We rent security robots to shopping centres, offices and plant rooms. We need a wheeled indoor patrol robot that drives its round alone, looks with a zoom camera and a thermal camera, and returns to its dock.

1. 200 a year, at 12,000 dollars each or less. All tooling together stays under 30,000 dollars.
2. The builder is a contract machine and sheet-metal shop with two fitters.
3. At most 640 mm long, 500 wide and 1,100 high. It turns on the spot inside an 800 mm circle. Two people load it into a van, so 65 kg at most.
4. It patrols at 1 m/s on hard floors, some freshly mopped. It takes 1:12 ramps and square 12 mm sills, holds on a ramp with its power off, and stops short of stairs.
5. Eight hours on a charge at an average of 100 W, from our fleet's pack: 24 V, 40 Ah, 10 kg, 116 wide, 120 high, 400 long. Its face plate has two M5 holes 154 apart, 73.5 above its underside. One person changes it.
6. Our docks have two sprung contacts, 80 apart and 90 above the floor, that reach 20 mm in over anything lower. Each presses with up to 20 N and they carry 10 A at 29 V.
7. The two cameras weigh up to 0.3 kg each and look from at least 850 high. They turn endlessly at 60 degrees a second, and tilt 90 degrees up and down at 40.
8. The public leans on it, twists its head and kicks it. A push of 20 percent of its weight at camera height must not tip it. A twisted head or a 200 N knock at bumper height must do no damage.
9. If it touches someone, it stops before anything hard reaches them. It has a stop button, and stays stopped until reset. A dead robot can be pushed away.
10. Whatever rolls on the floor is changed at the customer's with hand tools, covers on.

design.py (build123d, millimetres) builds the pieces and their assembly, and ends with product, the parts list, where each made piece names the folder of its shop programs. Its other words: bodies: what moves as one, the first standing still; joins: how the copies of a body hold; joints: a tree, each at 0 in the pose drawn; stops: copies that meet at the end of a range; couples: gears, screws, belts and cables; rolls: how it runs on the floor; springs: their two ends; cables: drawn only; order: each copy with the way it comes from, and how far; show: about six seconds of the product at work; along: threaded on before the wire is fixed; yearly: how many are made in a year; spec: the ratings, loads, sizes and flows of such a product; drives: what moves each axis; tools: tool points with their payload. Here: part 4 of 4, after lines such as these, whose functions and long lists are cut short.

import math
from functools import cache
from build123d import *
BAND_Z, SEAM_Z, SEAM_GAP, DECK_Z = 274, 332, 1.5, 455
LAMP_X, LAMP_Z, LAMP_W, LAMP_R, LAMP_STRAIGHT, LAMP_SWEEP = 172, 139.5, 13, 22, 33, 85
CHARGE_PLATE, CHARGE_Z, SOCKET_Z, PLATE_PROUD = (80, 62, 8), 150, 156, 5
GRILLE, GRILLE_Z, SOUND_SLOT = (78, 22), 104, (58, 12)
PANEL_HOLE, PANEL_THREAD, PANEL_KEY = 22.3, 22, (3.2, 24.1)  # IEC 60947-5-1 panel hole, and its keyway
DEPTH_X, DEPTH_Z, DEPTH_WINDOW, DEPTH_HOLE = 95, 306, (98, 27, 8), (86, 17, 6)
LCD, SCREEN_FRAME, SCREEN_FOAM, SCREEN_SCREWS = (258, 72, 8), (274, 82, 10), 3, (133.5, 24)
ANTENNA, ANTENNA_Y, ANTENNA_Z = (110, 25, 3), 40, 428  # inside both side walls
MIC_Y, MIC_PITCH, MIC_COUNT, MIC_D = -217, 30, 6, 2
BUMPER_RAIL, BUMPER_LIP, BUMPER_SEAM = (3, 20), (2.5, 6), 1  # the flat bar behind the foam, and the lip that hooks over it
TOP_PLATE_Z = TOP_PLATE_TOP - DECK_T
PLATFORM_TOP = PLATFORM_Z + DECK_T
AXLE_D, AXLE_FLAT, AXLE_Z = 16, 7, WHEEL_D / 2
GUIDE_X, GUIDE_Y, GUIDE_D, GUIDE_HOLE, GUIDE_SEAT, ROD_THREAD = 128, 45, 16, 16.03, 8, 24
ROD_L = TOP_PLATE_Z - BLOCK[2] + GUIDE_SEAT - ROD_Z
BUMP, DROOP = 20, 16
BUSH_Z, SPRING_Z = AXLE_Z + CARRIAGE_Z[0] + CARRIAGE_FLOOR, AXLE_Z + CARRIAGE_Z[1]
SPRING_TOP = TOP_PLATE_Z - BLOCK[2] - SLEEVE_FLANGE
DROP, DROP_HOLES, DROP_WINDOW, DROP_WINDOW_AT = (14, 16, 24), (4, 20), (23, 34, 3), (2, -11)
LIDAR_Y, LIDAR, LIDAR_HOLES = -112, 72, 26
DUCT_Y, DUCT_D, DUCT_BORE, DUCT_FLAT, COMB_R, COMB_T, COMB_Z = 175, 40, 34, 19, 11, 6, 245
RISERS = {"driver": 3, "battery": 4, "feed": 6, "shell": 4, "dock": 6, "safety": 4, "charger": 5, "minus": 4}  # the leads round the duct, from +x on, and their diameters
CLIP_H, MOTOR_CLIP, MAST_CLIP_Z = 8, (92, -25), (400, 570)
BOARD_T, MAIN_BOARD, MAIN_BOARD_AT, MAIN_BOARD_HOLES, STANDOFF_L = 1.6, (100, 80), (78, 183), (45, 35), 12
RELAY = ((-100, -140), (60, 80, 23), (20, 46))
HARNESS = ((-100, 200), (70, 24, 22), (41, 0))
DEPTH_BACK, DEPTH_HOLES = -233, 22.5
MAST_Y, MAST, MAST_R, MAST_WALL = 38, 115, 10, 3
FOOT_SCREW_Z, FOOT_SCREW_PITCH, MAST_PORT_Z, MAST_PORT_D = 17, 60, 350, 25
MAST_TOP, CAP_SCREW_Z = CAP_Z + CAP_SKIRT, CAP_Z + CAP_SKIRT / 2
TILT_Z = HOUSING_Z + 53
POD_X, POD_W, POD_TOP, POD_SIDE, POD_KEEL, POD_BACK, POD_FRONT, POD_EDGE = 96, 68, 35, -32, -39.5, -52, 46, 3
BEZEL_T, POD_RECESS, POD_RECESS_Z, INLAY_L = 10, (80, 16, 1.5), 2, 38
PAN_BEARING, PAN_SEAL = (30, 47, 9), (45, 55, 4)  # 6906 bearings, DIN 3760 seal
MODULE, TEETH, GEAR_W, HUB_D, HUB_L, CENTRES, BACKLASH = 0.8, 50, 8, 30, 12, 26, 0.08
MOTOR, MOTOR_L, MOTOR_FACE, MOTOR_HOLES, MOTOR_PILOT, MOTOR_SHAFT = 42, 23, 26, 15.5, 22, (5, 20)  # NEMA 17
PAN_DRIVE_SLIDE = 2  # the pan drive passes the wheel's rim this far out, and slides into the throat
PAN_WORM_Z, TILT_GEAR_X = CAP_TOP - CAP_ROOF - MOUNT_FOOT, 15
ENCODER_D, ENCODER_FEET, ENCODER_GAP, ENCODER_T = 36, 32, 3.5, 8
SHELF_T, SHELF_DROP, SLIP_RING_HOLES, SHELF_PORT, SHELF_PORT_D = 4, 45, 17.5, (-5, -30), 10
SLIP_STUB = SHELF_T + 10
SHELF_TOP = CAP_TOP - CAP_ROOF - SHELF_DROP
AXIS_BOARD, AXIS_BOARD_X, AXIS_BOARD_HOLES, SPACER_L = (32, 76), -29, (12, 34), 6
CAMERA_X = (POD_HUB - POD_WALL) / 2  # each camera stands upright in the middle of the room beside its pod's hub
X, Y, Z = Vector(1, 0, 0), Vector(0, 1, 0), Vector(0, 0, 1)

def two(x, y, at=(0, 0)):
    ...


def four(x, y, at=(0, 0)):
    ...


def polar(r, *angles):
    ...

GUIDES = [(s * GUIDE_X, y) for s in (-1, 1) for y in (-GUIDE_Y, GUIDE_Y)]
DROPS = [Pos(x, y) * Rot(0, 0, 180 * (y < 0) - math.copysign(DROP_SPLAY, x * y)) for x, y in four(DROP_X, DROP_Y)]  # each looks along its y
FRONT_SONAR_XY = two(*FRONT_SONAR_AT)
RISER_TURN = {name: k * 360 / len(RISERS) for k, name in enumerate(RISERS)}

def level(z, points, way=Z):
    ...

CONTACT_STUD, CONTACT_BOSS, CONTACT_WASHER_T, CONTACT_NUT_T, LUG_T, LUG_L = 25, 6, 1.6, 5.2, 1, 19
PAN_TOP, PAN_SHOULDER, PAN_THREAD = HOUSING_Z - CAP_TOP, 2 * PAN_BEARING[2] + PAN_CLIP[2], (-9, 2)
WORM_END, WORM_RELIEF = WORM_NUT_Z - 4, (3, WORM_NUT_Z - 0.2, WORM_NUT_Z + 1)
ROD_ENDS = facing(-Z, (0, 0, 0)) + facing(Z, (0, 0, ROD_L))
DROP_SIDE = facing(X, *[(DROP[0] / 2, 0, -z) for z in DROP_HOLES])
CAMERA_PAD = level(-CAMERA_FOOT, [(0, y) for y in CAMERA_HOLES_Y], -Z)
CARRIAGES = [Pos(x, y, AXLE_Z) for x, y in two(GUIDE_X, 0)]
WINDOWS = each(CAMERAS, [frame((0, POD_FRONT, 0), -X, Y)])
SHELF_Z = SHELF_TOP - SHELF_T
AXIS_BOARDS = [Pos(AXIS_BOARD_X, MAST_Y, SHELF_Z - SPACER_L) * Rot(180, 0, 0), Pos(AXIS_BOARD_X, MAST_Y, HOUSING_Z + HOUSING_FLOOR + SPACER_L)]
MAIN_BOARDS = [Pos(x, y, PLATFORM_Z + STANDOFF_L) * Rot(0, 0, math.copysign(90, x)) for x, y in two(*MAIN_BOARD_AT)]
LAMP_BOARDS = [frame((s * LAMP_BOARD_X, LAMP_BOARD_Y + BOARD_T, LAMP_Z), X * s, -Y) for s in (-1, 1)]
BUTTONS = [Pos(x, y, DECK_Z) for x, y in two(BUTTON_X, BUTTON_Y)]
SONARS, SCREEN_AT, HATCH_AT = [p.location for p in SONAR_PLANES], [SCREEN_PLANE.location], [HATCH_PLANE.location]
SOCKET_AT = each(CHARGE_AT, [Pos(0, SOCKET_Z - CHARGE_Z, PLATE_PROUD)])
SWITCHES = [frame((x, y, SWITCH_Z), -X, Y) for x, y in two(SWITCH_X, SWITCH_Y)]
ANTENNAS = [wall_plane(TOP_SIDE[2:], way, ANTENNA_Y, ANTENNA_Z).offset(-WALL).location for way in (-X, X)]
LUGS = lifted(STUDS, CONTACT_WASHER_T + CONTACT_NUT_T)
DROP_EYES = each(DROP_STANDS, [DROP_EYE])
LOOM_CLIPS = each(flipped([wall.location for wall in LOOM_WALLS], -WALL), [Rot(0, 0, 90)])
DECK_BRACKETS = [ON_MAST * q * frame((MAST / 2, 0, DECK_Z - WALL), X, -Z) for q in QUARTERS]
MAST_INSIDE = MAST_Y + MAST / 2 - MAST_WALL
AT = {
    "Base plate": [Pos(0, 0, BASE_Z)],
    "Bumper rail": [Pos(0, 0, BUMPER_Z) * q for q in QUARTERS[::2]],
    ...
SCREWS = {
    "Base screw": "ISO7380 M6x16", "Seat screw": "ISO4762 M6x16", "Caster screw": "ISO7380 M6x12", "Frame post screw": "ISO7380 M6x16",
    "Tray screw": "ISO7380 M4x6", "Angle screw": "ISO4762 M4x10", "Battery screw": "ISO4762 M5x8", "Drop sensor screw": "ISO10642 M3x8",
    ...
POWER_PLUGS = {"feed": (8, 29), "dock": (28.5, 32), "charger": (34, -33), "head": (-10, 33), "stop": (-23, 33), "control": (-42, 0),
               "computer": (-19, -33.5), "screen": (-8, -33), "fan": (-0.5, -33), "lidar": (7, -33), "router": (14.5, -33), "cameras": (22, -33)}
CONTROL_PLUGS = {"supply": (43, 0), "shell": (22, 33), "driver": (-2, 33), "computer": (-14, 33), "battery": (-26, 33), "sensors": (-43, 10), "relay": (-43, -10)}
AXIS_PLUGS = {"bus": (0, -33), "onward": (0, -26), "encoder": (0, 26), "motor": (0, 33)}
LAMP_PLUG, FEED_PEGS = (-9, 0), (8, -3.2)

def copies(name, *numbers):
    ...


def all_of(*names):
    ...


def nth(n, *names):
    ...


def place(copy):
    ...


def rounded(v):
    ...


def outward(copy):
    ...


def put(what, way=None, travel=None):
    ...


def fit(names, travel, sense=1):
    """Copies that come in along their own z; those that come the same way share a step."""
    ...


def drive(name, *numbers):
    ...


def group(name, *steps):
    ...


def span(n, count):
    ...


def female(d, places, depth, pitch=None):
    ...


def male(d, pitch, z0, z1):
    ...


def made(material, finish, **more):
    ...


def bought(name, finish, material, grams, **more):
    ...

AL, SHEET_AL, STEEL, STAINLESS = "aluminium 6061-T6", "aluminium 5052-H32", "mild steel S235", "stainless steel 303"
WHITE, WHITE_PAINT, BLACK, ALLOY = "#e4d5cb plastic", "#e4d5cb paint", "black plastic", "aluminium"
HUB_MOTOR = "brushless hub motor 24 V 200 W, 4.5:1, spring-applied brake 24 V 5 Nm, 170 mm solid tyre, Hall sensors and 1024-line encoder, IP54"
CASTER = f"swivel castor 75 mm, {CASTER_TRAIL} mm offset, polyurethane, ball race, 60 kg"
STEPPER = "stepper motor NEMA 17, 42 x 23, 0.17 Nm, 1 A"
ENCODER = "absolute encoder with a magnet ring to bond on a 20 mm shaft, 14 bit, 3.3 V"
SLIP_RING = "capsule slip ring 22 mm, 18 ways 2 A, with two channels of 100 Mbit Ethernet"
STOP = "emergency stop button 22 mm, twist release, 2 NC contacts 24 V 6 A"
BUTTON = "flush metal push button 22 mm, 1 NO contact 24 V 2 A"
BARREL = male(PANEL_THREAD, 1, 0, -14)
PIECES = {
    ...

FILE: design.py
    "Cap": made(AL, WHITE_PAINT), "Neck": made(AL, WHITE_PAINT), "Pan shaft": made(STAINLESS, "stainless steel", threads=male(PAN_BEARING[0], 1.5, *PAN_THREAD)),
    "Worm wheel": made("phosphor bronze", "bronze"), "Worm": made("alloy steel 42CrMo4", "steel", threads=male(4, 0.7, WORM_END, WORM_RELIEF[1])), "Worm mount": made(AL, ALLOY), "Pan shelf": made(SHEET_AL, ALLOY),
    "Housing": made(AL, WHITE_PAINT), "Lid": made(AL, WHITE_PAINT), "End plate": made(AL, "black aluminium"),
    "Tilt shaft": made(STAINLESS, "stainless steel"),
    "Seal spacer": made(STAINLESS, "stainless steel"), "Left pod": made(AL, WHITE_PAINT), "Right pod": made(AL, WHITE_PAINT), "Pod inlay": made("acrylic", BLACK),
    "Right bezel": made(AL, "black aluminium"), "Window gasket": made("rubber EPDM", "black rubber"), "Camera sled": made(SHEET_AL, ALLOY),
    "Battery guide": made("PA12", "white plastic"), "Drop bracket": made(SHEET_AL, ALLOY), "Left bezel": made(AL, "black aluminium"),
    "Bumper rail": made(STEEL, "black paint"), "Switch bracket": made(STEEL, "zinc steel"), "Lidar plate": made(SHEET_AL, ALLOY),
}
for piece, entry in PIECES.items():
    entry["folder"] = piece.lower().replace(" ", "_")
PIECES |= {name: {"bought": standard} for name, standard in SCREWS.items()}
for piece in ("Neck bolt", "Liner screw", "Collar screw", "Bezel screw", "Sonar screw"):
    PIECES[piece]["finish"] = "blackened steel"
PIECES["Cap screw"]["finish"] = WHITE_PAINT
PIECES |= {
    "Hub stator": bought(HUB_MOTOR, "steel", "steel", 1950), "Hub rotor": bought(HUB_MOTOR, ALLOY, "aluminium", 1400), "Tyre": bought(HUB_MOTOR, "black rubber", "rubber", 450),
    "Caster plate": bought(CASTER, "zinc steel", "steel", 150), "Caster fork": bought(CASTER, "zinc steel", "steel", 190), "Caster wheel": bought(CASTER, "dark grey plastic", "polyurethane", 130),
    "Bumper": bought("foam safety edge with 8k2 switch strip, clip-on for a 3 mm flange, switches within 3 mm, 24 V", "black rubber", "rubber", 400),
    "Guide rod": bought(f"hardened linear shaft 16 h6 x {ROD_L}, tapped M6 at both ends", "chrome", "steel", 260, threads=female(6, ROD_ENDS, ROD_THREAD)),
    "Linear bushing": bought("linear ball bushing LM16LUU 16 x 28 x 70, sealed", "steel", "steel", 130),
    "Battery": bought("LiFePO4 battery pack 24 V 40 Ah with protection board, thermistor and fuel gauge on CAN", "dark blue paint", "aluminium", 10000),
    "Motor driver": bought("dual servo driver 24 V, 2 x 15 A, 30 A peak, two brake outputs with a 24 V release input, stop, creep and direction inhibit inputs, CAN", "black aluminium", "aluminium", 450),
    "Safety relay": bought("configurable safety relay 24 V with plug-in terminals: two-channel stop input with manual reset, two 8k2 edge inputs and eight sensor inputs "
                           "with automatic reset, instant and delayed contacts, four outputs", "yellow plastic", "plastic", 180),
    "Contactor": bought("DC contactor 24 V 60 A", BLACK, "plastic", 200), "Fuse": bought("fuse holder with 40 A fuse", BLACK, "plastic", 45),
    "Fuse block": bought("fuse holder for three separate circuits 32 V, with blade fuses of 10 A, 15 A and 2 A", BLACK, "plastic", 50),
    "Antenna": bought("adhesive antenna for 4G and Wi-Fi, with twin coaxial lead and SMA plugs", BLACK, "plastic", 25),
    "Computer": bought("fanless computer 24 V 35 W, wide-range input", "dark grey aluminium", "aluminium", 950), "Router": bought("Wi-Fi and 4G router with switch and four SMA sockets, 12 V 5 W", "dark grey paint", "steel", 260),
    "Fan": bought("fan 60 x 11, 12 V 1.5 W", BLACK, "plastic", 28), "Harness socket": bought("keyed socket block on a foot, 4 ways 32 V 15 A and 24 ways 3 A", BLACK, "plastic", 50),
    "Lidar": bought("single-plane lidar 360 degrees, 30 m, Ethernet and three field outputs, 12 V 3 W", BLACK, "plastic", 190, threads=female(3, level(0, four(LIDAR_HOLES, LIDAR_HOLES), -Z), 8)),
    "Depth camera": bought("stereo depth camera USB 5 V 2 W", ALLOY, "aluminium", 75, threads=female(3, level(0, two(DEPTH_HOLES, 0), -Z), 6)),
    "Drop sensor": bought("time-of-flight drop sensor 4 m, 2 degree beam, 250 Hz, switching output, 24 V 0.4 W", BLACK, "plastic", 12, threads=female(3, DROP_SIDE, 7)),
    "Sonar": bought("ultrasonic sensor M22, 5 V", WHITE, "plastic", 22, threads=BARREL), "Front sonar": bought("flat ultrasonic sensor 3 m, CAN, 5 V", BLACK, "plastic", 14),
    "Pilot lamp": bought("green LED 3 mm with leads, 10 mA", "#283828 plastic", "plastic", 0.5),
    "Screen": bought("bar LCD 10 inch with cover glass, 12 V 5 W", "#1010e0 plastic", "glass", 330),
    "Microphone array": bought("linear array of six microphones, USB 5 V, with adhesive gasket", BLACK, "plastic", 18),
    "Speaker": bought("active speaker 5 V 3 W, with adhesive gasket", BLACK, "plastic", 30),
    "Power button": bought(BUTTON, "stainless steel", "stainless steel", 35, threads=BARREL),
    "Reset button": bought(BUTTON, "stainless steel", "stainless steel", 35, threads=BARREL),
    "Brake release": bought("key switch 22 mm, 1 NO and 1 NC contact 24 V 3 A, the key comes out only when off", "stainless steel", "stainless steel", 55, threads=BARREL),
    "Stop button": bought(STOP, "#f08a14 plastic", "plastic", 45, threads=BARREL), "Stop knob": bought(STOP, "#c81e14 plastic", "plastic", 12),
    "Main switch": bought("battery main switch 22 mm, 32 V 50 A", "red plastic", "plastic", 60, threads=BARREL),
    "Charge socket": bought("charging socket M22 with metal flap, 30 V 10 A", "#7d7066 paint", "stainless steel", 60, threads=male(PANEL_THREAD, 1, 0, -15)),
    "Panel nut": bought("panel nut M22 x 1", "nickel", "brass", 5, threads=female(PANEL_THREAD, [Pos(0, 0, 3)], 3, 1)),
    "Mast grommet": bought("rubber grommet for a 25 mm hole", "black rubber", "rubber", 3), "Shelf grommet": bought("rubber grommet for a 10 mm hole", "black rubber", "rubber", 0.5),
    "Sonar grommet": bought("rubber grommet for a 10 mm hole in 6 mm plate", "black rubber", "rubber", 0.6),
    "Stepper": bought(STEPPER, "black paint", "steel", 105, threads=female(3, level(0, four(MOTOR_HOLES, MOTOR_HOLES), -Z), 5)), "Stepper rotor": bought(STEPPER, "steel", "steel", 35),
    "Encoder": bought(ENCODER, BLACK, "plastic", 14, threads=female(3, level(0, two(ENCODER_FEET, 0), -Z), 8)), "Encoder rotor": bought(ENCODER, ALLOY, "aluminium", 6),
    "Slip ring": bought(SLIP_RING, BLACK, "plastic", 30), "Slip ring rotor": bought(SLIP_RING, BLACK, "plastic", 8),
    "Pan bearing outer": bought("ball bearing 6906-2RS 30 x 47 x 9", "steel", "steel", 28), "Pan bearing inner": bought("ball bearing 6906-2RS 30 x 47 x 9", "steel", "steel", 17),
    "Tilt bearing outer": {"bought": "BEARING 6804"}, "Tilt bearing inner": {"bought": "BEARING 6804"},
    "Worm bearing outer": {"bought": "BEARING 625"}, "Worm bearing inner": {"bought": "BEARING 625"},
    "Pan circlip": bought("circlip DIN 472 47 x 1.75", "blackened steel", "spring steel", 6, flexible=True), "Drive sleeve": bought("silicone tube 7.5 x 12.5", "white rubber", "silicone", 0.6),
    "Tilt circlip": bought("circlip DIN 471 20 x 1.2", "blackened steel", "spring steel", 1.3, flexible=True),
    "Hub circlip": bought("circlip DIN 471 26 x 1.2", "blackened steel", "spring steel", 2, flexible=True),
    # The ring's waves are drawn as a solid wall
    "Tolerance ring": bought("tolerance ring 26 x 28 x 7, slips at 4.5 Nm", "steel", "spring steel", 1.2),
    "Rivet nut": bought("blind rivet nut M4, flush head, for a 6 mm hole", "zinc steel", "steel", 1.1, threads=female(4, [Pos(0, 0, -3)], 7)),
    "Cable clip": bought("adhesive cable tie mount 20 x 20 with tie", "white plastic", "plastic", 1.5),
    "Caster nut": {"bought": "CLINCH M6"}, "Worm nut": {"bought": "ISO4032 M4"}, "Battery nut": {"bought": "CLINCH M5"}, "Deck nut": {"bought": "CLINCH M4"},
    "Contact washer": bought("wide washer ISO 7093 M6", "zinc steel", "steel", 2.8), "Contact lug": bought("ring lug M6 for 2.5 mm2, tinned", "nickel", "copper", 2),
    "Pan seal": bought("lip seal 45 x 55 x 4 NBR", "black rubber", "rubber", 4), "Tilt seal": bought("lip seal 25 x 32 x 4 NBR", "black rubber", "rubber", 2),
    "Pan locknut": bought("locknut KM6 M30 x 1.5", "steel", "steel", 43, threads=female(PAN_BEARING[0], [Pos(0, 0, 7)], 7, 1.5)),
    "Pod shim": bought("shim ring DIN 988 20 x 28 x 1", "stainless steel", "stainless steel", 2.4),
    "Shelf spacer": bought(f"hexagon spacer M3 x {SHELF_DROP}, male and female", "brass", "brass", 9, threads=male(3, 0.5, 0, -5) + female(3, [Pos(0, 0, SHELF_DROP)], 8)),
    "Board spacer": bought("hexagon spacer M3 x 6, male and female", "brass", "brass", 1.3, threads=male(3, 0.5, 0, -4) + female(3, [Pos(0, 0, SPACER_L)], 5.5)),
    "Board standoff": {"bought": f"STANDOFF M3x{STANDOFF_L}"}, "Hatch insert": {"bought": "INSERT M4x6"}, "Contact nut": {"bought": "ISO4032 M6"},
    "Foot dowel": {"bought": "ISO2338 6x12"}, "Stop pin": {"bought": "ISO2338 4x8"}, "Mount dowel": {"bought": "ISO2338 3x10"},
    "Glass window": bought("glass window 36 x 2, coated", "clear", "glass", 5),
    "Germanium window": bought("germanium window 36 x 2, coated", "#303038 plastic", "glass", 11),
    "Zoom camera": bought("zoom camera block 2 MP, Ethernet, 12 V 4 W", BLACK, "plastic", 130, threads=female(3, CAMERA_PAD, 6)),
    "Thermal imager": bought("thermal camera 256 x 192, Ethernet, 12 V 2 W", BLACK, "aluminium", 90, threads=female(3, CAMERA_PAD, 6)),
}

SIDES, AXES = ((1, "left"), (2, "right")), ((1, "pan"), (2, "tilt"))
ON_SHAFT = ("Wheel hub", "Tolerance ring", "Worm wheel", "Hub circlip", "Wheel set screw", "Encoder rotor")
BODIES = {"frame": ["Base plate-1"]}
for n, side in SIDES:
    BODIES[f"{side} carriage"] = nth(n, "Carriage", "Axle clamp", "Hub stator") + copies("Linear bushing", *span(n, 2)) + copies("Clamp screw", *span(n, 2))
    BODIES[f"{side} wheel"] = nth(n, "Hub rotor", "Tyre")
for n in range(1, 5):
    BODIES[f"caster fork {n}"], BODIES[f"caster wheel {n}"] = nth(n, "Caster fork"), nth(n, "Caster wheel")
BODIES["head"] = (all_of("Pan shaft", "Pan bearing inner", "Pan spacer", "Pan locknut", "Slip ring rotor", "Drive sleeve", "Housing", "Housing screw", "Lid", "Lid screw", "Short mount screw", "Encoder screw",
                         "End plate", "End plate screw", "Stop screw", "Tilt bearing outer", "Tilt seal")
                  + nth(1, *ON_SHAFT) + nth(2, "Worm mount", "Worm bearing outer", "Stepper", "Encoder", "Axis board") + copies("Mount dowel", 3, 4)
                  + [c for name in ("Stepper screw", "Board spacer", "Axis board screw") for c in copies(name, *span(2, 4))])
BODIES["pods"] = (all_of("Tilt shaft", "Tilt circlip", "Tilt bearing inner", "Seal spacer", "Pod shim", "Left pod", "Right pod", "Stop pin", "Pod set screw", "Pod inlay", "Left bezel", "Right bezel", "Bezel screw", "Window gasket",
                         "Germanium window", "Glass window", "Camera sled", "Sled screw", "Thermal imager", "Zoom camera", "Camera screw")
                  + nth(2, *ON_SHAFT))
for n, axis in AXES:
    BODIES[f"{axis} worm"] = nth(n, "Worm", "Worm nut", "Worm set screw", "Stepper rotor", "Worm bearing inner")


def hinge(name, on, moves, copy, axis, **more):
    return {"name": name, "type": "hinge", "on": on, "moves": moves, "at": rounded(place(copy).position), "axis": rounded(axis), **more}


JOINTS, STOPS, SPRINGS = [], [], []
for n, side in SIDES:
    JOINTS += [{"name": f"{side} suspension", "type": "slide", "on": "frame", "moves": f"{side} carriage", "at": rounded(CARRIAGES[n - 1].position), "axis": [0, 0, 1], "range": [-DROOP, BUMP]},
               hinge(f"{side} wheel", f"{side} carriage", f"{side} wheel", f"Tyre-{n}", X)]
    STOPS += [{"joint": f"{side} suspension", "at": -DROOP, "between": [f"Carriage-{n}", f"Stop ring-{2 * n}"]},
              {"joint": f"{side} suspension", "at": BUMP, "between": [f"Linear bushing-{2 * n}", f"Stop ring-{2 * n + 4}"]}]
    SPRINGS += [{"copy": f"Spring-{k}", "from": [f"{side} carriage", [*GUIDES[k - 1], SPRING_Z]], "to": ["frame", [*GUIDES[k - 1], SPRING_TOP]]} for k in span(n, 2)]
for n in range(1, 5):
    JOINTS += [hinge(f"caster swivel {n}", "frame", f"caster fork {n}", f"Caster fork-{n}", Z),
               hinge(f"caster wheel {n}", f"caster fork {n}", f"caster wheel {n}", f"Caster wheel-{n}", X)]
JOINTS += [hinge("pan", "frame", "head", "Pan shaft-1", Z), hinge("tilt", "head", "pods", "Tilt shaft-1", X, range=[-90, 90]),
           hinge("pan worm", "frame", "pan worm", "Worm-1", Y), hinge("tilt worm", "head", "tilt worm", "Worm-2", Y)]


def joined(how, name, *others):
    """Each copy of name to its own one of the others, or all to the same."""
    return [[c, others[k * len(others) // len(AT[name])], how] for k, c in enumerate(copies(name))]


JOINS = (joined("press", "Mount dowel", *copies("Worm mount")) + joined("press", "Stop ring", *copies("Guide rod") * 2) + joined("clamp", "Bumper", *copies("Bumper rail"))
         # MIG stitch welds from above, 30 long at every 80
         + joined("weld", "Bumper rail", "Base plate-1")
         + joined("press", "Foot dowel", "Platform-1") + joined("press", "Stop pin", "Left pod-1", "Right pod-1") + joined("press", "Cable comb", "Cable duct-1")
         + joined("snap", "Mast grommet", "Mast-1") + joined("snap", "Shelf grommet", "Pan shelf-1") + joined("snap", "Sonar grommet", "Platform-1") + joined("crimp", "Rivet nut", "Mast-1")
         # Clinched, and the hatch's inserts melted in
         + joined("press", "Board standoff", "Platform-1") + joined("press", "Caster nut", *copies("Caster seat"))
         + joined("press", "Battery nut", *copies("Battery angle")) + joined("press", "Deck nut", *copies("Deck bracket"))
         + joined("press", "Hatch insert", *copies("Hatch block") * 2)
         # Methacrylate adhesive
         + [j for name in ("Left lens", "Right lens", "Charge plate", "Grille", "Hatch block", "Pilot lamp") for j in joined("glue", name, "Lower shell-1")]
         + joined("glue", "Seam tab", "Band-1") + joined("glue", "Depth window", "Band-1") + joined("glue", "Screen frame", "Top shell-1")
         # Adhesive film
         + joined("glue", "Speaker", "Lower shell-1") + joined("glue", "Microphone array", "Top shell-1") + joined("glue", "Antenna", "Top shell-1")
         + joined("glue", "Cable clip", "Top plate-1", "Mast-1", *["Lower shell-1"] * 3)
         + joined("glue", "Germanium window", "Window gasket-1") + joined("glue", "Glass window", "Window gasket-3") + joined("glue", "Pod inlay", "Left pod-1", "Right pod-1")
         # Retaining compound
         + joined("glue", "Linear bushing", *copies("Carriage")) + joined("glue", "Worm bearing outer", *copies("Worm mount")) + joined("glue", "Encoder rotor", "Pan shaft-1", "Tilt shaft-1")
         + joined("press", "Pan bearing outer", "Neck-1") + joined("press", "Pan seal", "Neck-1") + joined("snap", "Pan circlip", "Neck-1")
         + joined("press", "Tilt bearing outer", *copies("End plate")) + joined("press", "Tilt seal", *copies("End plate")) + joined("snap", "Tilt circlip", "Tilt shaft-1")
         + joined("press", "Drive sleeve", "Pan shaft-1") + joined("press", "Drive sleeve", "Slip ring rotor-1") + joined("snap", "Hub circlip", *copies("Wheel hub"))
         # The wheel moves as one with its hub up to 4.5 Nm, and slips on the ring beyond that; the encoder reads the shaft and loses nothing
         + joined("press", "Tolerance ring", *copies("Wheel hub")) + joined("press", "Tolerance ring", *copies("Worm wheel")))

# For service, the hatch gives battery, all four blade fuses and the harness socket. Each wheel drops out below after two screws, each caster after four,
# and the head lifts off after four. Collar and top shell slide up the mast to open the upper bay, and rest there on the collar's screws, put into the
# two nuts in the mast's rear wall: both boards, the safety relay, the lidar and the computer then come out upward.
# The eight leads in the duct unplug there, and the upper deck lifts off over them; the lower shell follows, past both switches.
ORDER = [put("Base plate-1"), put(copies("Bumper rail"), Z, 25), put("Battery guide-1", Z, 20), *drive("Battery guide screw"),
         put(all_of("Seat post", "Guide foot", "Battery keeper"), Z, 20), put(copies("Guide rod"), Z, 20), *drive("Base screw")]
for n in range(1, 5):
    ORDER += [group(f"seat {n}", put(f"Caster seat-{n}"), fit(copies("Caster nut", *span(n, 4)), 5), put(f"Frame post-{n}", Z, 20), drive("Frame post screw", n)),
              put(f"@seat {n}", Z, 30)]
ORDER += [put(copies("Skirt rail"), Z, 20), *drive("Seat screw"), put("Battery tray-1", Z, 120), *drive("Tray screw"),
          put("Battery cover-1", Z, 130), *drive("Cover screw"), put(copies("Stop ring", 1, 2, 3, 4), Z, 180),
          put(copies("Switch bracket"), Z, 20), *drive("Switch bracket screw"), *fit(all_of("Main switch", "Brake release"), 45), *fit(copies("Panel nut", 7, 8), 45)]
for n, side in SIDES:
    ORDER += [group(f"{side} angle", put(f"Battery angle-{n}"), put(f"Battery nut-{n}", -Y, 5)), put(f"@{side} angle", Z, 30),
              group(f"{side} slide", put(f"Carriage-{n}"), put(copies("Linear bushing", *span(n, 2)), Z, 45)), put(f"@{side} slide", Z, 160)]
ORDER += [*drive("Angle screw"), put(copies("Stop ring", 5, 6, 7, 8), Z, 60), put(copies("Spring"), Z, 120), put(copies("Stop sleeve"), Z, 60), put(copies("Guide block"), Z, 20), *drive("Rod screw"),
          *[put(nth(n, "Hub stator", "Hub rotor", "Tyre"), -Z, 150) for n, _ in SIDES], put(copies("Axle clamp"), -Z, 50), *drive("Clamp screw"),
          group("power deck", put("Top plate-1"), put(copies("Slot post"), Z, 20), drive("Slot post screw"),
                put(all_of("Motor driver", "Contactor", "Fuse", "Fuse block", "Harness socket"), -Z, 30), drive("Power part screw"), put(copies("Cable clip", 1, 2), -Z, 30)),

          put("@power deck", Z, 80), *drive("Top plate screw"), *[{"put": [f"Bumper-{n}"], "path": [[0, 0, BUMPER_LIP[1] + 1], rounded(way * 280)]} for n, way in ((1, -Y), (2, Y))],
          *[group(f"hatch block {n}", put(f"Hatch block-{n}"), fit(copies("Hatch insert", n, n + 2), 8)) for n in (1, 2)],
          group("lower cover", put("Lower shell-1"), put(all_of("Left lens", "Right lens"), Y, 25), put(copies("Lamp board"), Y, 25), fit(copies("Lamp screw"), 30),
                fit(all_of("Charge plate", "Grille"), 10), fit(all_of("Speaker", "Pilot lamp"), 20, -1), fit(all_of("Charge socket", "Sonar"), 35), fit(copies("Panel nut", 1, 2, 3), 25),
                put("@hatch block 1", -Y, 20), put("@hatch block 2", -Y, 20), fit(copies("Cable clip", *range(5, 11)), 10)),
          put("@lower cover", Z, 230), *[put(nth(n, "Caster plate", "Caster fork", "Caster wheel"), -Z, 100) for n in range(1, 5)], *drive("Caster screw"),
          put("Slot liner-1", Z, 60), *drive("Liner screw"), put("Cable duct-1", Z, 20), put("Cable comb-1", Z, 50),
          *[group(f"deck bracket {n}", put(f"Deck bracket-{n}"), fit(copies("Deck nut", *span(n, 2)), 5)) for n in range(1, 5)],
          group("mast", put("Mast foot-1"), put("Mast-1", Z, 40), drive("Mast screw"), put("Mast grommet-1", Y, 10),
                [{"put": [c], "path": [[0, -15, 0], [0, 0, MAST_TOP + 20 - place(c).position.Z]]} for c in copies("Cable clip", 3, 4)], fit(copies("Rivet nut"), 12),
                [put(f"@deck bracket {n}", Plane(at).x_dir, 20) for n, at in enumerate(DECK_BRACKETS, 1)], drive("Deck bracket screw"), put(copies("Nut bar"), Z, 20), drive("Nut bar screw")),
          group("depth sensor", put("Depth bracket-1"), put("Depth camera-1", -Y, 20), drive("Depth camera screw")),
          *[group(f"drop sensor {n}", put(f"Drop bracket-{n}"), put(f"Drop sensor-{n}", -Plane(at).x_dir, 10), drive("Drop sensor screw", *span(n, 2))) for n, at in enumerate(DROPS, 1)],
          group("lidar", put("Lidar plate-1"), put("Lidar-1", -Z, 20), drive("Lidar screw")),
          group("upper deck", put("Platform-1"), put(copies("Board standoff"), -Z, 15), put(all_of("Foot dowel", "Sonar grommet"), Z, 15), put("@depth sensor", Z, 30),
                [put(f"@drop sensor {n}", Z, 30) for n in range(1, 5)], put("@lidar", Z, 50), put(all_of("Computer", "Router", "Safety relay", "Fan"), Z, 60),
                drive("Equipment screw"), drive("Fan screw"), put("@mast", Z, 60), drive("Foot bolt"), put("Band-1", -Z, 70), drive("Band screw"),
                put("Power board-1", Z, 60), put("Control board-1", Z, 60), drive("Board screw"),
                put(copies("Front sonar"), -Z, 15), drive("Sonar screw"), fit(copies("Seam tab"), 10, -1), fit(copies("Depth window"), 10)),
          put("@upper deck", Z, 30), *drive("Platform screw"),
          group("top cover", put("Top shell-1"), *[fit(copies(name), 25, -1) for name in ("Screen frame", "Screen gasket", "Screen")], fit(copies("Screen back"), 20), drive("Screen screw"),
                put("Microphone array-1", -Z, 10), fit(copies("Antenna"), 10, -1), fit(all_of("Power button", "Reset button"), 40),
                put(all_of("Stop button", "Stop knob"), Z, 50), fit(copies("Panel nut", 4, 5, 6), 45)),
          put("@top cover", Z, 500), *drive("Deck screw"), put("Collar-1", Z, 380), *drive("Collar screw")]
for n, axis in AXES:
    out = -outward(f"Wheel hub-{n}")
    ORDER += [group(f"{axis} drive", put(f"Worm mount-{n}"), fit(copies("Mount dowel", 3, 4), 10) if axis == "tilt" else [], put(nth(n, "Worm bearing outer", "Worm bearing inner"), Y, 55), put(f"Worm-{n}", Y, 60), put(f"Worm nut-{n}", -Y, 30),
                    put(nth(n, "Stepper", "Stepper rotor"), Y, 25), drive("Stepper screw", *span(n, 4)), fit(copies("Worm set screw", n), 20)),
              group(f"{axis} wheel", put(f"Wheel hub-{n}"), *[put(c, out, 15) for c in nth(n, "Tolerance ring", "Worm wheel", "Hub circlip")])]
for n, side in SIDES:
    camera, window = ("Thermal imager-1", "Germanium window-1") if side == "left" else ("Zoom camera-1", "Glass window-1")
    out = outward(f"End plate-{n}")
    ORDER += [group(f"{side} end plate", put(f"End plate-{n}"), put(nth(n, "Tilt bearing outer", "Tilt bearing inner"), out, 15), put(f"Tilt seal-{n}", out, 8)),
              group(f"{side} pod", put(f"{side.title()} pod-1"), put(f"Stop pin-{n}", -out, 10), put(f"Pod inlay-{n}", out, 5)),
              group(f"{side} camera", put(f"{side.title()} bezel-1"), put(f"Window gasket-{2 * n - 1}", -Y, 10), put(window, -Y, 10), put(f"Window gasket-{2 * n}", -Y, 10),
                    put(f"Camera sled-{n}", -Y, 10), drive("Sled screw", *span(n, 4)), put(camera, -Y, 60), drive("Camera screw", *span(n, 2)))]
ORDER += [group("pan spindle", put("Neck-1"), put("Pan circlip-1", Z, 25), put(nth(2, "Pan bearing outer", "Pan bearing inner"), Z, 25), put("Pan seal-1", Z, 10), put("Pan shaft-1", Z, 90),
                put("Pan spacer-1", -Z, 70), put(nth(1, "Pan bearing outer", "Pan bearing inner"), -Z, 65), put("Pan locknut-1", -Z, 60), put("@pan wheel", -Z, 45), drive("Wheel set screw", 1)),
          group("pan shelf", put("Pan shelf-1"), put("Shelf grommet-1", Z, 8), put(nth(1, "Encoder", "Encoder rotor"), Z, 15), drive("Shelf screw", 4, 5), put(all_of("Slip ring", "Slip ring rotor"), -Z, 20),
                drive("Slip ring screw"), put("Drive sleeve-1", Z, 20), fit(copies("Board spacer", *span(1, 4)), 8), put("Axis board-1", -Z, 40), drive("Axis board screw", *span(1, 4))),
          # Worm and throat meet radially. The pan wheel is set on its shaft to the worm's height, with a gauge from the neck's flange, and the pan drive
          # is dowelled once it is in mesh. The tilt wheel centres itself on its worm, and its set screw is tightened once the pods, pushed home by hand, locate the shaft.
          group("head", put("Cap-1"), put("@pan spindle", Z, 60), drive("Neck bolt"), {"put": ["@pan drive"], "path": [[PAN_DRIVE_SLIDE, 0, 0], [0, 0, -60]]},
                put(copies("Mount dowel", 1, 2), -Z, 45), drive("Mount screw"), fit(copies("Shelf spacer"), 60), put("@pan shelf", -Z, 30), drive("Shelf screw", 1, 2, 3),
                put("Housing-1", Z, 10), drive("Housing screw"), fit(copies("Board spacer", *span(2, 4)), 85), put("Axis board-2", Z, 80), drive("Axis board screw", *span(2, 4)),
                put("@tilt drive", Z, 85), drive("Short mount screw"), put(nth(2, "Encoder", "Encoder rotor"), Z, 55), drive("Encoder screw"), put("@tilt wheel", Z, 55),
                put("Tilt shaft-1", X, 140), fit(copies("Tilt circlip"), 35), put("@left end plate", -X, 35), put("@right end plate", X, 35), drive("End plate screw"), drive("Stop screw"),
                fit(copies("Seal spacer"), 25), fit(copies("Pod shim"), 20), put("@left pod", -X, 20), put("@right pod", X, 20), drive("Pod set screw"),
                drive("Wheel set screw", 2), put("@left camera", Y, 75), put("@right camera", Y, 75), drive("Bezel screw"), put("Lid-1", Z, 10), drive("Lid screw")),
          put("@head", Z, 60), *drive("Cap screw"), put("Battery-1", Y, 470), *drive("Battery screw"),
          group("hatch", put("Hatch-1"), fit(copies("Charge contact"), 30), fit(copies("Contact washer"), 20), fit(copies("Contact nut", 1, 2), 20),
                fit(copies("Contact lug"), 15), fit(copies("Contact nut", 3, 4), 15)),  # the lug lies between two nuts, so no plastic is in its clamp
          put("@hatch", outward("Hatch-1"), 45), *drive("Hatch screw")]


def lead(d, colour, *route):
    """A cable along these corners, bent round each at over three diameters. A body's name holds for the corners after it."""
    body, corners = "frame", []
    for item in route:
        if isinstance(item, str):
            body = item
        else:
            corners.append((body, Vector(item)))
    ways = [(b - a).normalized() for (_, a), (_, b) in zip(corners, corners[1:])]
    through = [(*corners[0], ways[0])]
    for (body, corner), a, b in zip(corners[1:], ways, ways[1:]):
        reach = 3.3 * d * math.tan(math.radians(a.get_angle(b) / 2))
        through += [(body, corner - a * reach, a), (body, corner + b * reach, b)]
    through.append((*corners[-1], ways[-1]))
    return {"d": d, "finish": f"{colour} rubber", "through": [[body, rounded(p), rounded(way)] for body, p, way in through]}


def plug(at, xy, reach=15, height=BOARD_T):
    """The seat of a plug on a board, and a corner in front of it."""
    return [(at * Pos(*xy, z)).position for z in (height, height + reach)]


def power(name, reach=25, v=0):
    """v: how far along the board's y its row of pins lies from the middle of the plug."""
    x, y = POWER_PLUGS[name]
    return plug(MAIN_BOARDS[0], (x, y + v), reach)


def control(name, reach=25):
    return plug(MAIN_BOARDS[1], CONTROL_PLUGS[name], reach)


def pan_board(name, reach=20):
    return plug(AXIS_BOARDS[0], AXIS_PLUGS[name], reach)


def tilt_board(name, reach=16):
    return plug(AXIS_BOARDS[1], AXIS_PLUGS[name], reach)


def riser(name, colour, below, low, above):
    """A lead that turns up at height low, and passes its own hole in the comb."""
    (x, y), = polar(COMB_R, RISER_TURN[name])
    return lead(RISERS[name], colour, *below, *[(x, DUCT_Y + y, z) for z in (low, Vector(above[0]).Z)], *above)


def up_mast(x, top, out=0):
    """In by the grommet and up through both clips; out: how far above the port's middle, and toward the wall."""
    return [(x, MAST_INSIDE - CLIP_H + out, z) for z in (MAST_PORT_Z + out, top)]


def back_of(at, depth, reach):
    return [(at * Pos(0, 0, -z)).position for z in (depth, depth + reach)]


def in_clip(n):
    return (LOOM_CLIPS[n] * Pos(0, 0, CLIP_H)).position


def harness(x, low):
    """Up into the harness socket, beside the hatch."""
    return [(x, HARNESS[0][1], z) for z in (low, TOP_PLATE_Z - HARNESS[1][2])]


def from_harness(x, z, y):
    """Out of its fixed side, and forward to y."""
    return [(x, HARNESS[0][1] - HARNESS[1][1] / 2, z), (x, y, z)]


def relay(column, row, z):
    """Down from height z into a terminal of the safety relay."""
    (x, y), (_, _, h), _ = RELAY
    return [(x + 10 * column, y + 12 * row, height) for height in (z, PLATFORM_TOP + h)]


def loom(n, start=0):
    """One of six leads in the clips along the lower shell's front and left wall, from corner start on."""
    (a, b), = polar(3.5, 60 * n)
    front, side = in_clip(0), in_clip(2)
    corners = [(-45, front.Y), (-115, front.Y), (-145, -237), (-182, -232), (side.X, -190), (side.X, 170)]
    end = [(-182 + a, 176 + 1.2 * b), (-124 - 1.2 * b, 176 + 1.2 * b), (-124 - 1.2 * b, TOP_PLATE_Z - HARNESS[1][2])]
    return [(x + a, y + a * math.copysign(1.2, -y), front.Z + b) for x, y in corners[start:]] + [(x, HARNESS[0][1] - 1.3 * a, z) for x, z in end]


def drop(n, z):
    """Out of the top of a drop sensor, up to height z."""
    start = (DROP_EYES[n] * Pos(0, -DROP[1] / 2, 6 - DROP[2])).position
    return [start, (start.X, start.Y, z)]


def lidar(x, y, z):
    return [(x, LIDAR_Y + y, height) for height in (PLATFORM_TOP, z)]


def front_sonar(n, side):
    x, y = FRONT_SONAR_XY[n]
    return [(x + 1.7 * side, y, z) for z in (BAND_Z, 297)]


# The electrics
#   24 V, 40 A      battery, main fuse, main switch, contactor. The battery reports charge, current and heat on CAN
#   24 V, 30 A      contactor to the motor driver; each hub motor (15 A peak) with its brake (0.5 A), Hall sensors and encoder on one lead through its axle
#   24 V, 10 A      from behind the main switch, over a blade fuse, to the power board (4.5 A in use). Each of its outputs has a fuse that resets itself:
#     24 V, 2.6 A   safety relay, drop sensors and contactor coil; the head, through an instant contact of the safety relay
#     24 V, 2.6 A   computer (1.5 A), which feeds depth camera and microphones. Its 5 V line turns both converters on, so the power button turns the robot off
#     12 V, 5 A     1.9 A in use: router, screen, lidar and fan (2 A) and the cameras (1.1 A), each on a plug and lead of its own; lamps by the control board (0.5 A)
#     5 V, 3 A      control board (2 A), which lights the pilot lamp while it charges; sonars, speaker
#   29 V, 10 A      docking contacts, through an ideal diode: they are dead off the dock, and wake a flat battery. The dock's sprung arms reach over the bumper
#   29 V, 5 A       hand charger, through a second ideal diode; while the control board reads it, the robot won't drive
#   29 V, 15 A      both diodes feed the battery's side of the main switch, over a blade fuse: switched off, the robot is dead and still charges
#   24 V, 2 A       from ahead of the main fuse, over a blade fuse and the key switch, to the driver's brake release input. It frees both brakes after a stop,
#                   with the main switch off or its fuse blown, and on the 10% that the robot leaves in the pack; its second contact bars driving.
#                   The robot is then pushed by the rim of the band. Without a pack, a 24 V 1 Ah battery in the charge socket feeds the release,
#                   back through the main fuse, with the main switch off; a flat pack is taken out first, as it would drain it
#   Stop            both contacts of the stop button go to the safety relay. Its instant contacts cut the head's 24 V and have the driver brake at 2.2 m/s2,
#                   under the 3.6 that lifts the rear casters; its delayed one drops the contactor 1.2 s later; the computer stays on.
#                   The brakes' springs shut them whenever the driver is dead: 2 x 5 Nm, where a 1:12 ramp asks 2 x 2. Only the reset button ends a stop
#   Guards          bumpers, drop sensors and the lidar's fields go to inputs of the safety relay that reset themselves; the contactor stays in.
#                   A pressed bumper, a drop sensor that sees no floor, or something within 300 of an end bars travel toward that end, so the robot can back off.
#                   Something in its path within 1200 holds the driver to 0.06 m/s, and to 0.03 a wheel in a turn on the spot.
#                   Backward it never goes faster than 0.06, as the cable duct hides a strip there from the lidar;
#                   a bumper then stops the robot in 7.3 of its 7.7 of travel, even down a wet ramp
#   Head            24 V and CAN to the pan board, on through the slip ring to the tilt board; each board drives its stepper (1 A) and reads its encoder;
#                   Ethernet from the router and 12 V from the power board go through the slip ring and both hollow shafts to the cameras. The worms hold without brakes
#                   The cameras' leads have a loop under the tilt shaft for its half turn; the tilt board's free socket takes the CAN bus's 120 ohm plug
#   Radio           one antenna behind each side of the top shell, so that the mast never shades both
#   Service         the lower shell is wired on the bench, and its loom is plugged into the harness socket through the hatch, like the hatch's and the bumpers' leads.
#                   Loops let the hatch swing aside, the top shell rise 190 and the head 250 with their plugs in; a motor's plug comes down with its wheel
# A sheathed lead of several cores is drawn as one, and the plugs on the leads are left off
RELEASE_BACK, MAIN_BACK = SWITCHES
CABLES = [
    # Battery, fuses, switches and drives
    lead(6, "red", (44, 218, 163), (44, 240, 163), (95, 240, 163), (95, 200, 163), (95, 200, 195)),
    lead(6, "red", (108, 188, 205), (108, 165, 205), *back_of(MAIN_BACK * Pos(5, 0), 38, 38)[::-1]),
    lead(6, "red", *back_of(MAIN_BACK * Pos(-5, 0), 38, 60), (92, 160, 172), (92, 132, 172)),
    lead(6, "red", (100, 92, 203), (100, 45, 203), (65, 45, 203)),
    lead(6, "black", (28, 218, 163), (28, 239, 163), (50, 239, 207), (50, 68, 207)),
    lead(4, "red", (80, 132, 199), (80, 155, 199), (22, 175, 199), (22, 206, 199)),
    lead(4, "red", (30, 212, 199), (60, 212, 199), (60, 172, 199), (100, 172, 199), (100, 188, 199)),
    lead(2.5, "red", (86, 206, 195), (86, 206, 182), (66, 224, 182), (48, 224, 198), (30, 224, 198)),
    lead(2.5, "red", (-30, 226, 200), (-100, 222, 200), (-158, 222, 200), (-158, 176, 200), *back_of(RELEASE_BACK * Pos(5, 3), 38, 33)[::-1]),
    lead(2.5, "red", *back_of(RELEASE_BACK * Pos(0, -5), 38, 55), (-80, 150, 140), (-72, 100, 195), (-55, 90, 195), (-55, 68, 195)),
    lead(2.5, "yellow", *back_of(RELEASE_BACK * Pos(-5, 3), 38, 28), (-88, 185, 140), *harness(-88, 160)),
    *[lead(7, "black", f"{side} carriage", (s * 107, 0, AXLE_Z), (s * 80, 0, AXLE_Z), "frame", (s * 80, -65, 130),
           *[(s * x, y, TOP_PLATE_Z - CLIP_H) for x, y in ((MOTOR_CLIP[0], -62), (MOTOR_CLIP[0], 10), (65, 10))]) for s, side in ((-1, "left"), (1, "right"))],
    lead(3, "yellow", *from_harness(-92, 211, 140), (20, 122, 214), (70, 122, 214)),
    lead(3, "yellow", *from_harness(-100, 204, 110), (-45, 100, 204), (-45, 68, 204)),
    # Hatch, bumpers and lower shell, to the harness socket
    *[lead(4, colour, *back_of(at * Pos(0, -LUG_L, 3) * Rot(-90, 0, 0), 0, 15 + k), (72 - k, 243 - k, 124 + k), (72 - k, 243 - k, 152 + k), (k - 80, 240 - k, 152 + k), *harness(k - 80, 165))
      for at, colour, k in zip(LUGS, ("black", "red"), (0, 5))],
    lead(3, "yellow", (-95, -254.5, 53), (-95, -242, 53), (-95, -242, 130), (-103, -100, 148), (-103, 170, 148), *harness(-100, 150)),
    lead(3, "yellow", (-95, 254.5, 53), (-95, 242, 53), (-95, 242, 150), *harness(-95, 155)),
    lead(4, "grey", plug(LAMP_BOARDS[1], LAMP_PLUG, height=0)[0], (155, -231, LAMP_Z), (120, -234, 165), in_clip(1) + X * 30, in_clip(1) - X * 60, *loom(2)),
    lead(4, "grey", (20, -248, GRILLE_Z), (20, -234, GRILLE_Z), (20, -234, 130), (-25, -236, 135), (-25, -252, 180), *loom(4)),
    *[lead(3, colour, *back_of(SOCKET_AT[0] * Pos(0, v), 28, 11), (-20, -230, SOCKET_Z + v), (-22, -246, 183 + v), *loom(n)) for colour, v, n in (("red", -3, 5), ("black", 3, 1))],
    lead(2, "grey", *back_of(AT["Pilot lamp"][0], 5, 8), (-10, -248, 193), (-28, -258, 191), (-38, -258, 185), *loom(3)),
    lead(4, "grey", plug(LAMP_BOARDS[0], LAMP_PLUG, height=0)[0], (-155, -231, LAMP_Z), (-155, -225, 182), *loom(0, 3)),
    lead(3, "grey", *back_of(SONARS[0], 22, 12), (-118, 226, 155), *harness(-110, 155)),
    lead(3, "grey", *back_of(SONARS[1], 22, 12), (118, 230, 200), in_clip(5) + X * 110, in_clip(5) - X * 50, (-112, 236, 185), (-106, 230, 160), *harness(-106, 160)),
    # Up the duct, each to a plug in the upper bay
    riser("feed", "red", [(0, 206, 198)], 198, power("feed", 66, -3)[::-1]),
    riser("minus", "black", [(20, 68, 198)], 198, power("feed", 55, 3)[::-1]),
    riser("dock", "red", [(-65, 193, 201)], 196, power("dock", 48)[::-1]),
    riser("charger", "red", from_harness(-82, 203, 152), 197, power("charger", 86)[::-1]),
    riser("safety", "yellow", from_harness(-72, 203, 167), 200, [(-20, 135, 312), (-80, 115, 312), *relay(2, 3, 324)]),
    riser("shell", "grey", [(-65, 204, 203)], 200, [(-12, 215, 322), *control("shell", 30)[::-1]]),
    riser("driver", "grey", [(32, 68, 194), (32, 140, 194)], 200, control("driver", 24)[::-1]),
    riser("battery", "grey", [(0, 214, 163), (0, 229, 163), (38, 226, 189), (38, 198, 189)], 191, control("battery", 40)[::-1]),
    # Upper bay: supplies
    lead(4, "black", *power("control", 40), *control("supply", 40)[::-1]),
    lead(4, "red", *power("computer", 40), (-140, 196, 330), (-140, 140, 312), (-140, 112, 312)),
    lead(3, "red", *power("router", 66), (-80, 130, 366), (160, 135, 366), (160, 115, 298), (160, 90, 298)),
    lead(3, "red", *power("lidar", 52), (-74, 100, 342), (-74, -70, 330), *lidar(-5, 3, 330)[::-1]),
    lead(2, "red", *power("fan", 58), (-68, 105, 350), (-68, -60, 345), (45, -100, 320), (45, -150, 292), (58, -150, 292)),
    lead(3, "red", *power("screen", 100), (-150, 60, 392), (-60, -60, 392), (-150, -90, 400), (-100, -170, 380), *back_of(AT["Screen"][0] * Pos(-30, 0), LCD[2] + 6, 30)[::-1]),
    # Upper bay: stop circuit and guards
    lead(3, "yellow", *control("relay", 24), (75, 100, 310), (75, -58, 300), (-60, -58, 316), *relay(2, 2, 318)),
    lead(3, "yellow", *power("stop", 36), (-90, 200, 327), (-90, 130, 324), (-96, 100, 340), *relay(0, 3, 334)),
    lead(4, "yellow", *back_of(BUTTONS[1], 42, 30), (165, 60, 385), (110, 60, 360), (110, -80, 350), (-50, -130, 345), *relay(2, 0, 345)),
    lead(3, "yellow", *back_of(AT["Reset button"][0], 30, 25), (-150, 200, 400), (-170, 100, 345), (-170, -70, 345), *relay(-2, 3, 330)),
    lead(3, "yellow", *lidar(-3, -5, 320), *relay(2, -1, 320)),
    lead(3, "yellow", *drop(0, 322), *relay(-2, -2, 322)),
    lead(3, "yellow", *drop(1, 335), (0, -185, 340), *relay(2, -2, 336)),
    lead(3, "yellow", *drop(2, 334), (-185, 100, 334), (-185, -70, 334), *relay(-2, 1, 322)),
    lead(3, "yellow", *drop(3, 320), (170, 100, 320), (170, -90, 320), (60, -150, 326), *relay(0, -3, 330)),
    # Upper bay: data and radio
    lead(4, "grey", *control("computer", 95), (-120, 140, 386), (-120, 140, 318), (-120, 112, 318)),
    lead(3, "grey", *control("sensors", 22), (68, 100, 304), (68, -40, 308), (52, -190, 312), *front_sonar(1, 1)[::-1]),
    lead(3, "grey", *front_sonar(0, 1), *front_sonar(1, -1)[::-1]),
    lead(4, "blue", *lidar(5, 0, 304), (130, -60, 304), (130, -30, 298), (130, -10, 298)),
    lead(5, "blue", (-100, -28, 300), (-100, -70, 300), (150, -70, 294), (150, -10, 294)),
    lead(3, "grey", *back_of(BUTTONS[0], 30, 40), (-160, 100, 375), (-160, 100, 352), (-150, -60, 352), (-150, -60, 310), (-150, -28, 310)),
    lead(5, "black", *back_of(AT["Screen"][0], LCD[2] + 6, 30), (40, -60, 385), (130, -50, 400), (110, -150, 365), (-115, -100, 365), (-115, -60, 310), (-115, -28, 310)),
    lead(3, "black", (DEPTH_X + 38, DEPTH_BACK, DEPTH_Z), (DEPTH_X + 38, -202, DEPTH_Z), (-145, -202, 312), (-140, -60, 300), (-140, -28, 300)),
    lead(3, "black", (-60, MIC_Y + 8, 450), (-60, -185, 440), (-110, 70, 410), (-135, 70, 370), (-130, -65, 370), (-130, -65, 318), (-130, -28, 318)),
    lead(4, "black", *back_of(ANTENNAS[0], ANTENNA[2], 25), (-150, 200, 425), (60, 205, 420), (170, 215, 385), (178, 130, 330), (178, 115, 298), (178, 90, 298)),
    lead(4, "black", *back_of(ANTENNAS[1], ANTENNA[2], 25), (150, 175, 415), (195, 165, 350), (195, -60, 345), (178, -50, 298), (178, -10, 298)),
    # Up the mast, and in the head
    lead(4, "blue", (135, 90, 298), (135, 112, 298), (60, 130, MAST_PORT_Z), (2.2, 130, MAST_PORT_Z), *up_mast(2.2, 630), (40, 20, 630), (40, 0, 535), (4, MAST_Y, 535), (4, MAST_Y, SHELF_Z - 36)),
    lead(4, "black", *power("head", 105), (-30, 135, 395), (-2.2, 135, MAST_PORT_Z), *up_mast(-2.2, 630), (-40, 20, 630), (-40, 0, 535), *pan_board("bus", 165)[::-1]),
    lead(2.5, "red", *power("cameras", 40), (-30, 122, 340), (0, 118, MAST_PORT_Z + 5), *up_mast(0, 642, 3.5), (15, 72, 642), (25, 70, 530), (0, MAST_Y + 5, 530), (0, MAST_Y + 5, SHELF_Z - 36)),
    lead(3, "black", *pan_board("onward", 50), (-4, MAST_Y, 650), (-4, MAST_Y, SHELF_Z - 36)),
    lead(3, "grey", *pan_board("motor", 40), (26, 20, 660), (26, MAST_Y + 40, 670), (26, MAST_Y + 40, PAN_WORM_Z - MOTOR / 2)),
    lead(2, "grey", *pan_board("encoder"), *[(SHELF_PORT[0], MAST_Y + SHELF_PORT[1], z) for z in (680, SHELF_TOP + 9)], (-3, MAST_Y - 17.8, SHELF_TOP + 9)),
    lead(3, "black", "head", (-1, MAST_Y - 3, SHELF_Z + SLIP_STUB), (-1, MAST_Y - 3, 813), (-8, MAST_Y - 42, 822), (-6, MAST_Y - 38, 844), *tilt_board("bus", 32)[::-1]),
    lead(3, "grey", "head", *tilt_board("motor", 16), (-6, MAST_Y + 36, 827)),
    lead(2, "grey", "head", *tilt_board("encoder", 14), (-39, MAST_Y + 10, 825), (-39, MAST_Y + 10, 837)),
    lead(2.5, "blue", "head", (-3, MAST_Y + 1, SHELF_Z + SLIP_STUB), (-3, MAST_Y + 1, 820), (-5, MAST_Y - 24, 822), (-16, MAST_Y - 24, 834),
         "pods", (-16, MAST_Y, 834), (-16, MAST_Y, TILT_Z), (-77.5, MAST_Y + 2, TILT_Z), (-77.5, MAST_Y - 26, TILT_Z), *[(-POD_X - CAMERA_X, MAST_Y - y, TILT_Z) for y in (26, 6)]),
    lead(2.5, "blue", "head", (0, MAST_Y + 3, SHELF_Z + SLIP_STUB), (0, MAST_Y + 3, 817), (1.5, MAST_Y - 28, 817), (-8, MAST_Y - 28, 834),
         "pods", (-8, MAST_Y, 834), (-8, MAST_Y, TILT_Z), (77.5, MAST_Y + 2, TILT_Z), (77.5, MAST_Y - 36, TILT_Z), *[(POD_X + CAMERA_X, MAST_Y - y, TILT_Z) for y in (36, 20)]),
]

product = {
    "name": "Indoor security patrol robot",
    "yearly": 200,
    "pieces": PIECES,
    "bodies": BODIES,
    "joins": JOINS,
    "joints": JOINTS,
    "stops": STOPS,
    "springs": SPRINGS,
    "couples": [{"follows": f"{axis} worm", "drive": axis, "ratio": -TEETH, "between": nth(n, "Worm", "Worm wheel")} for n, axis in AXES],
    "drives": [*[{"joint": f"{side} wheel", "by": nth(n, "Hub stator", "Hub rotor"), "rated": 15, "peak": 22, "speed": 900, "brake": True} for n, side in SIDES],
               {"joint": "pan", "by": nth(1, "Stepper", "Stepper rotor"), "rated": 2, "peak": 3, "speed": 60},
               {"joint": "tilt", "by": nth(2, "Stepper", "Stepper rotor"), "rated": 1.5, "peak": 3, "speed": 40}],
    "tools": [{"on": pod, "at": rounded(at.position + Y * BEZEL_T), "payload_kg": 0.3} for pod, at in zip(("Left pod-1", "Right pod-1"), WINDOWS)],
    "rolls": {"along": [0, -1, 0], "wheels": [[f"{side} wheel", f"Tyre-{n}"] for n, side in SIDES] + [[f"caster wheel {n}", f"Caster wheel-{n}"] for n in range(1, 5)]},
    "cables": CABLES,
    "order": ORDER,
    "show": [{"light": True, "seconds": 0.5}, {"move": {"roll": 500, "pan": 180}, "seconds": 3}, {"move": {"tilt": 60}, "seconds": 1.5},
             {"move": {"pan": 250, "tilt": -40}, "seconds": 2.5}, {"move": {"pan": 180, "tilt": 0, "roll": 800}, "seconds": 1.5}],
    "spec": {"size": [566, 456, 891], "grams": 53000, "volts": 24, "watts": 100, "run_hours": 8},
}
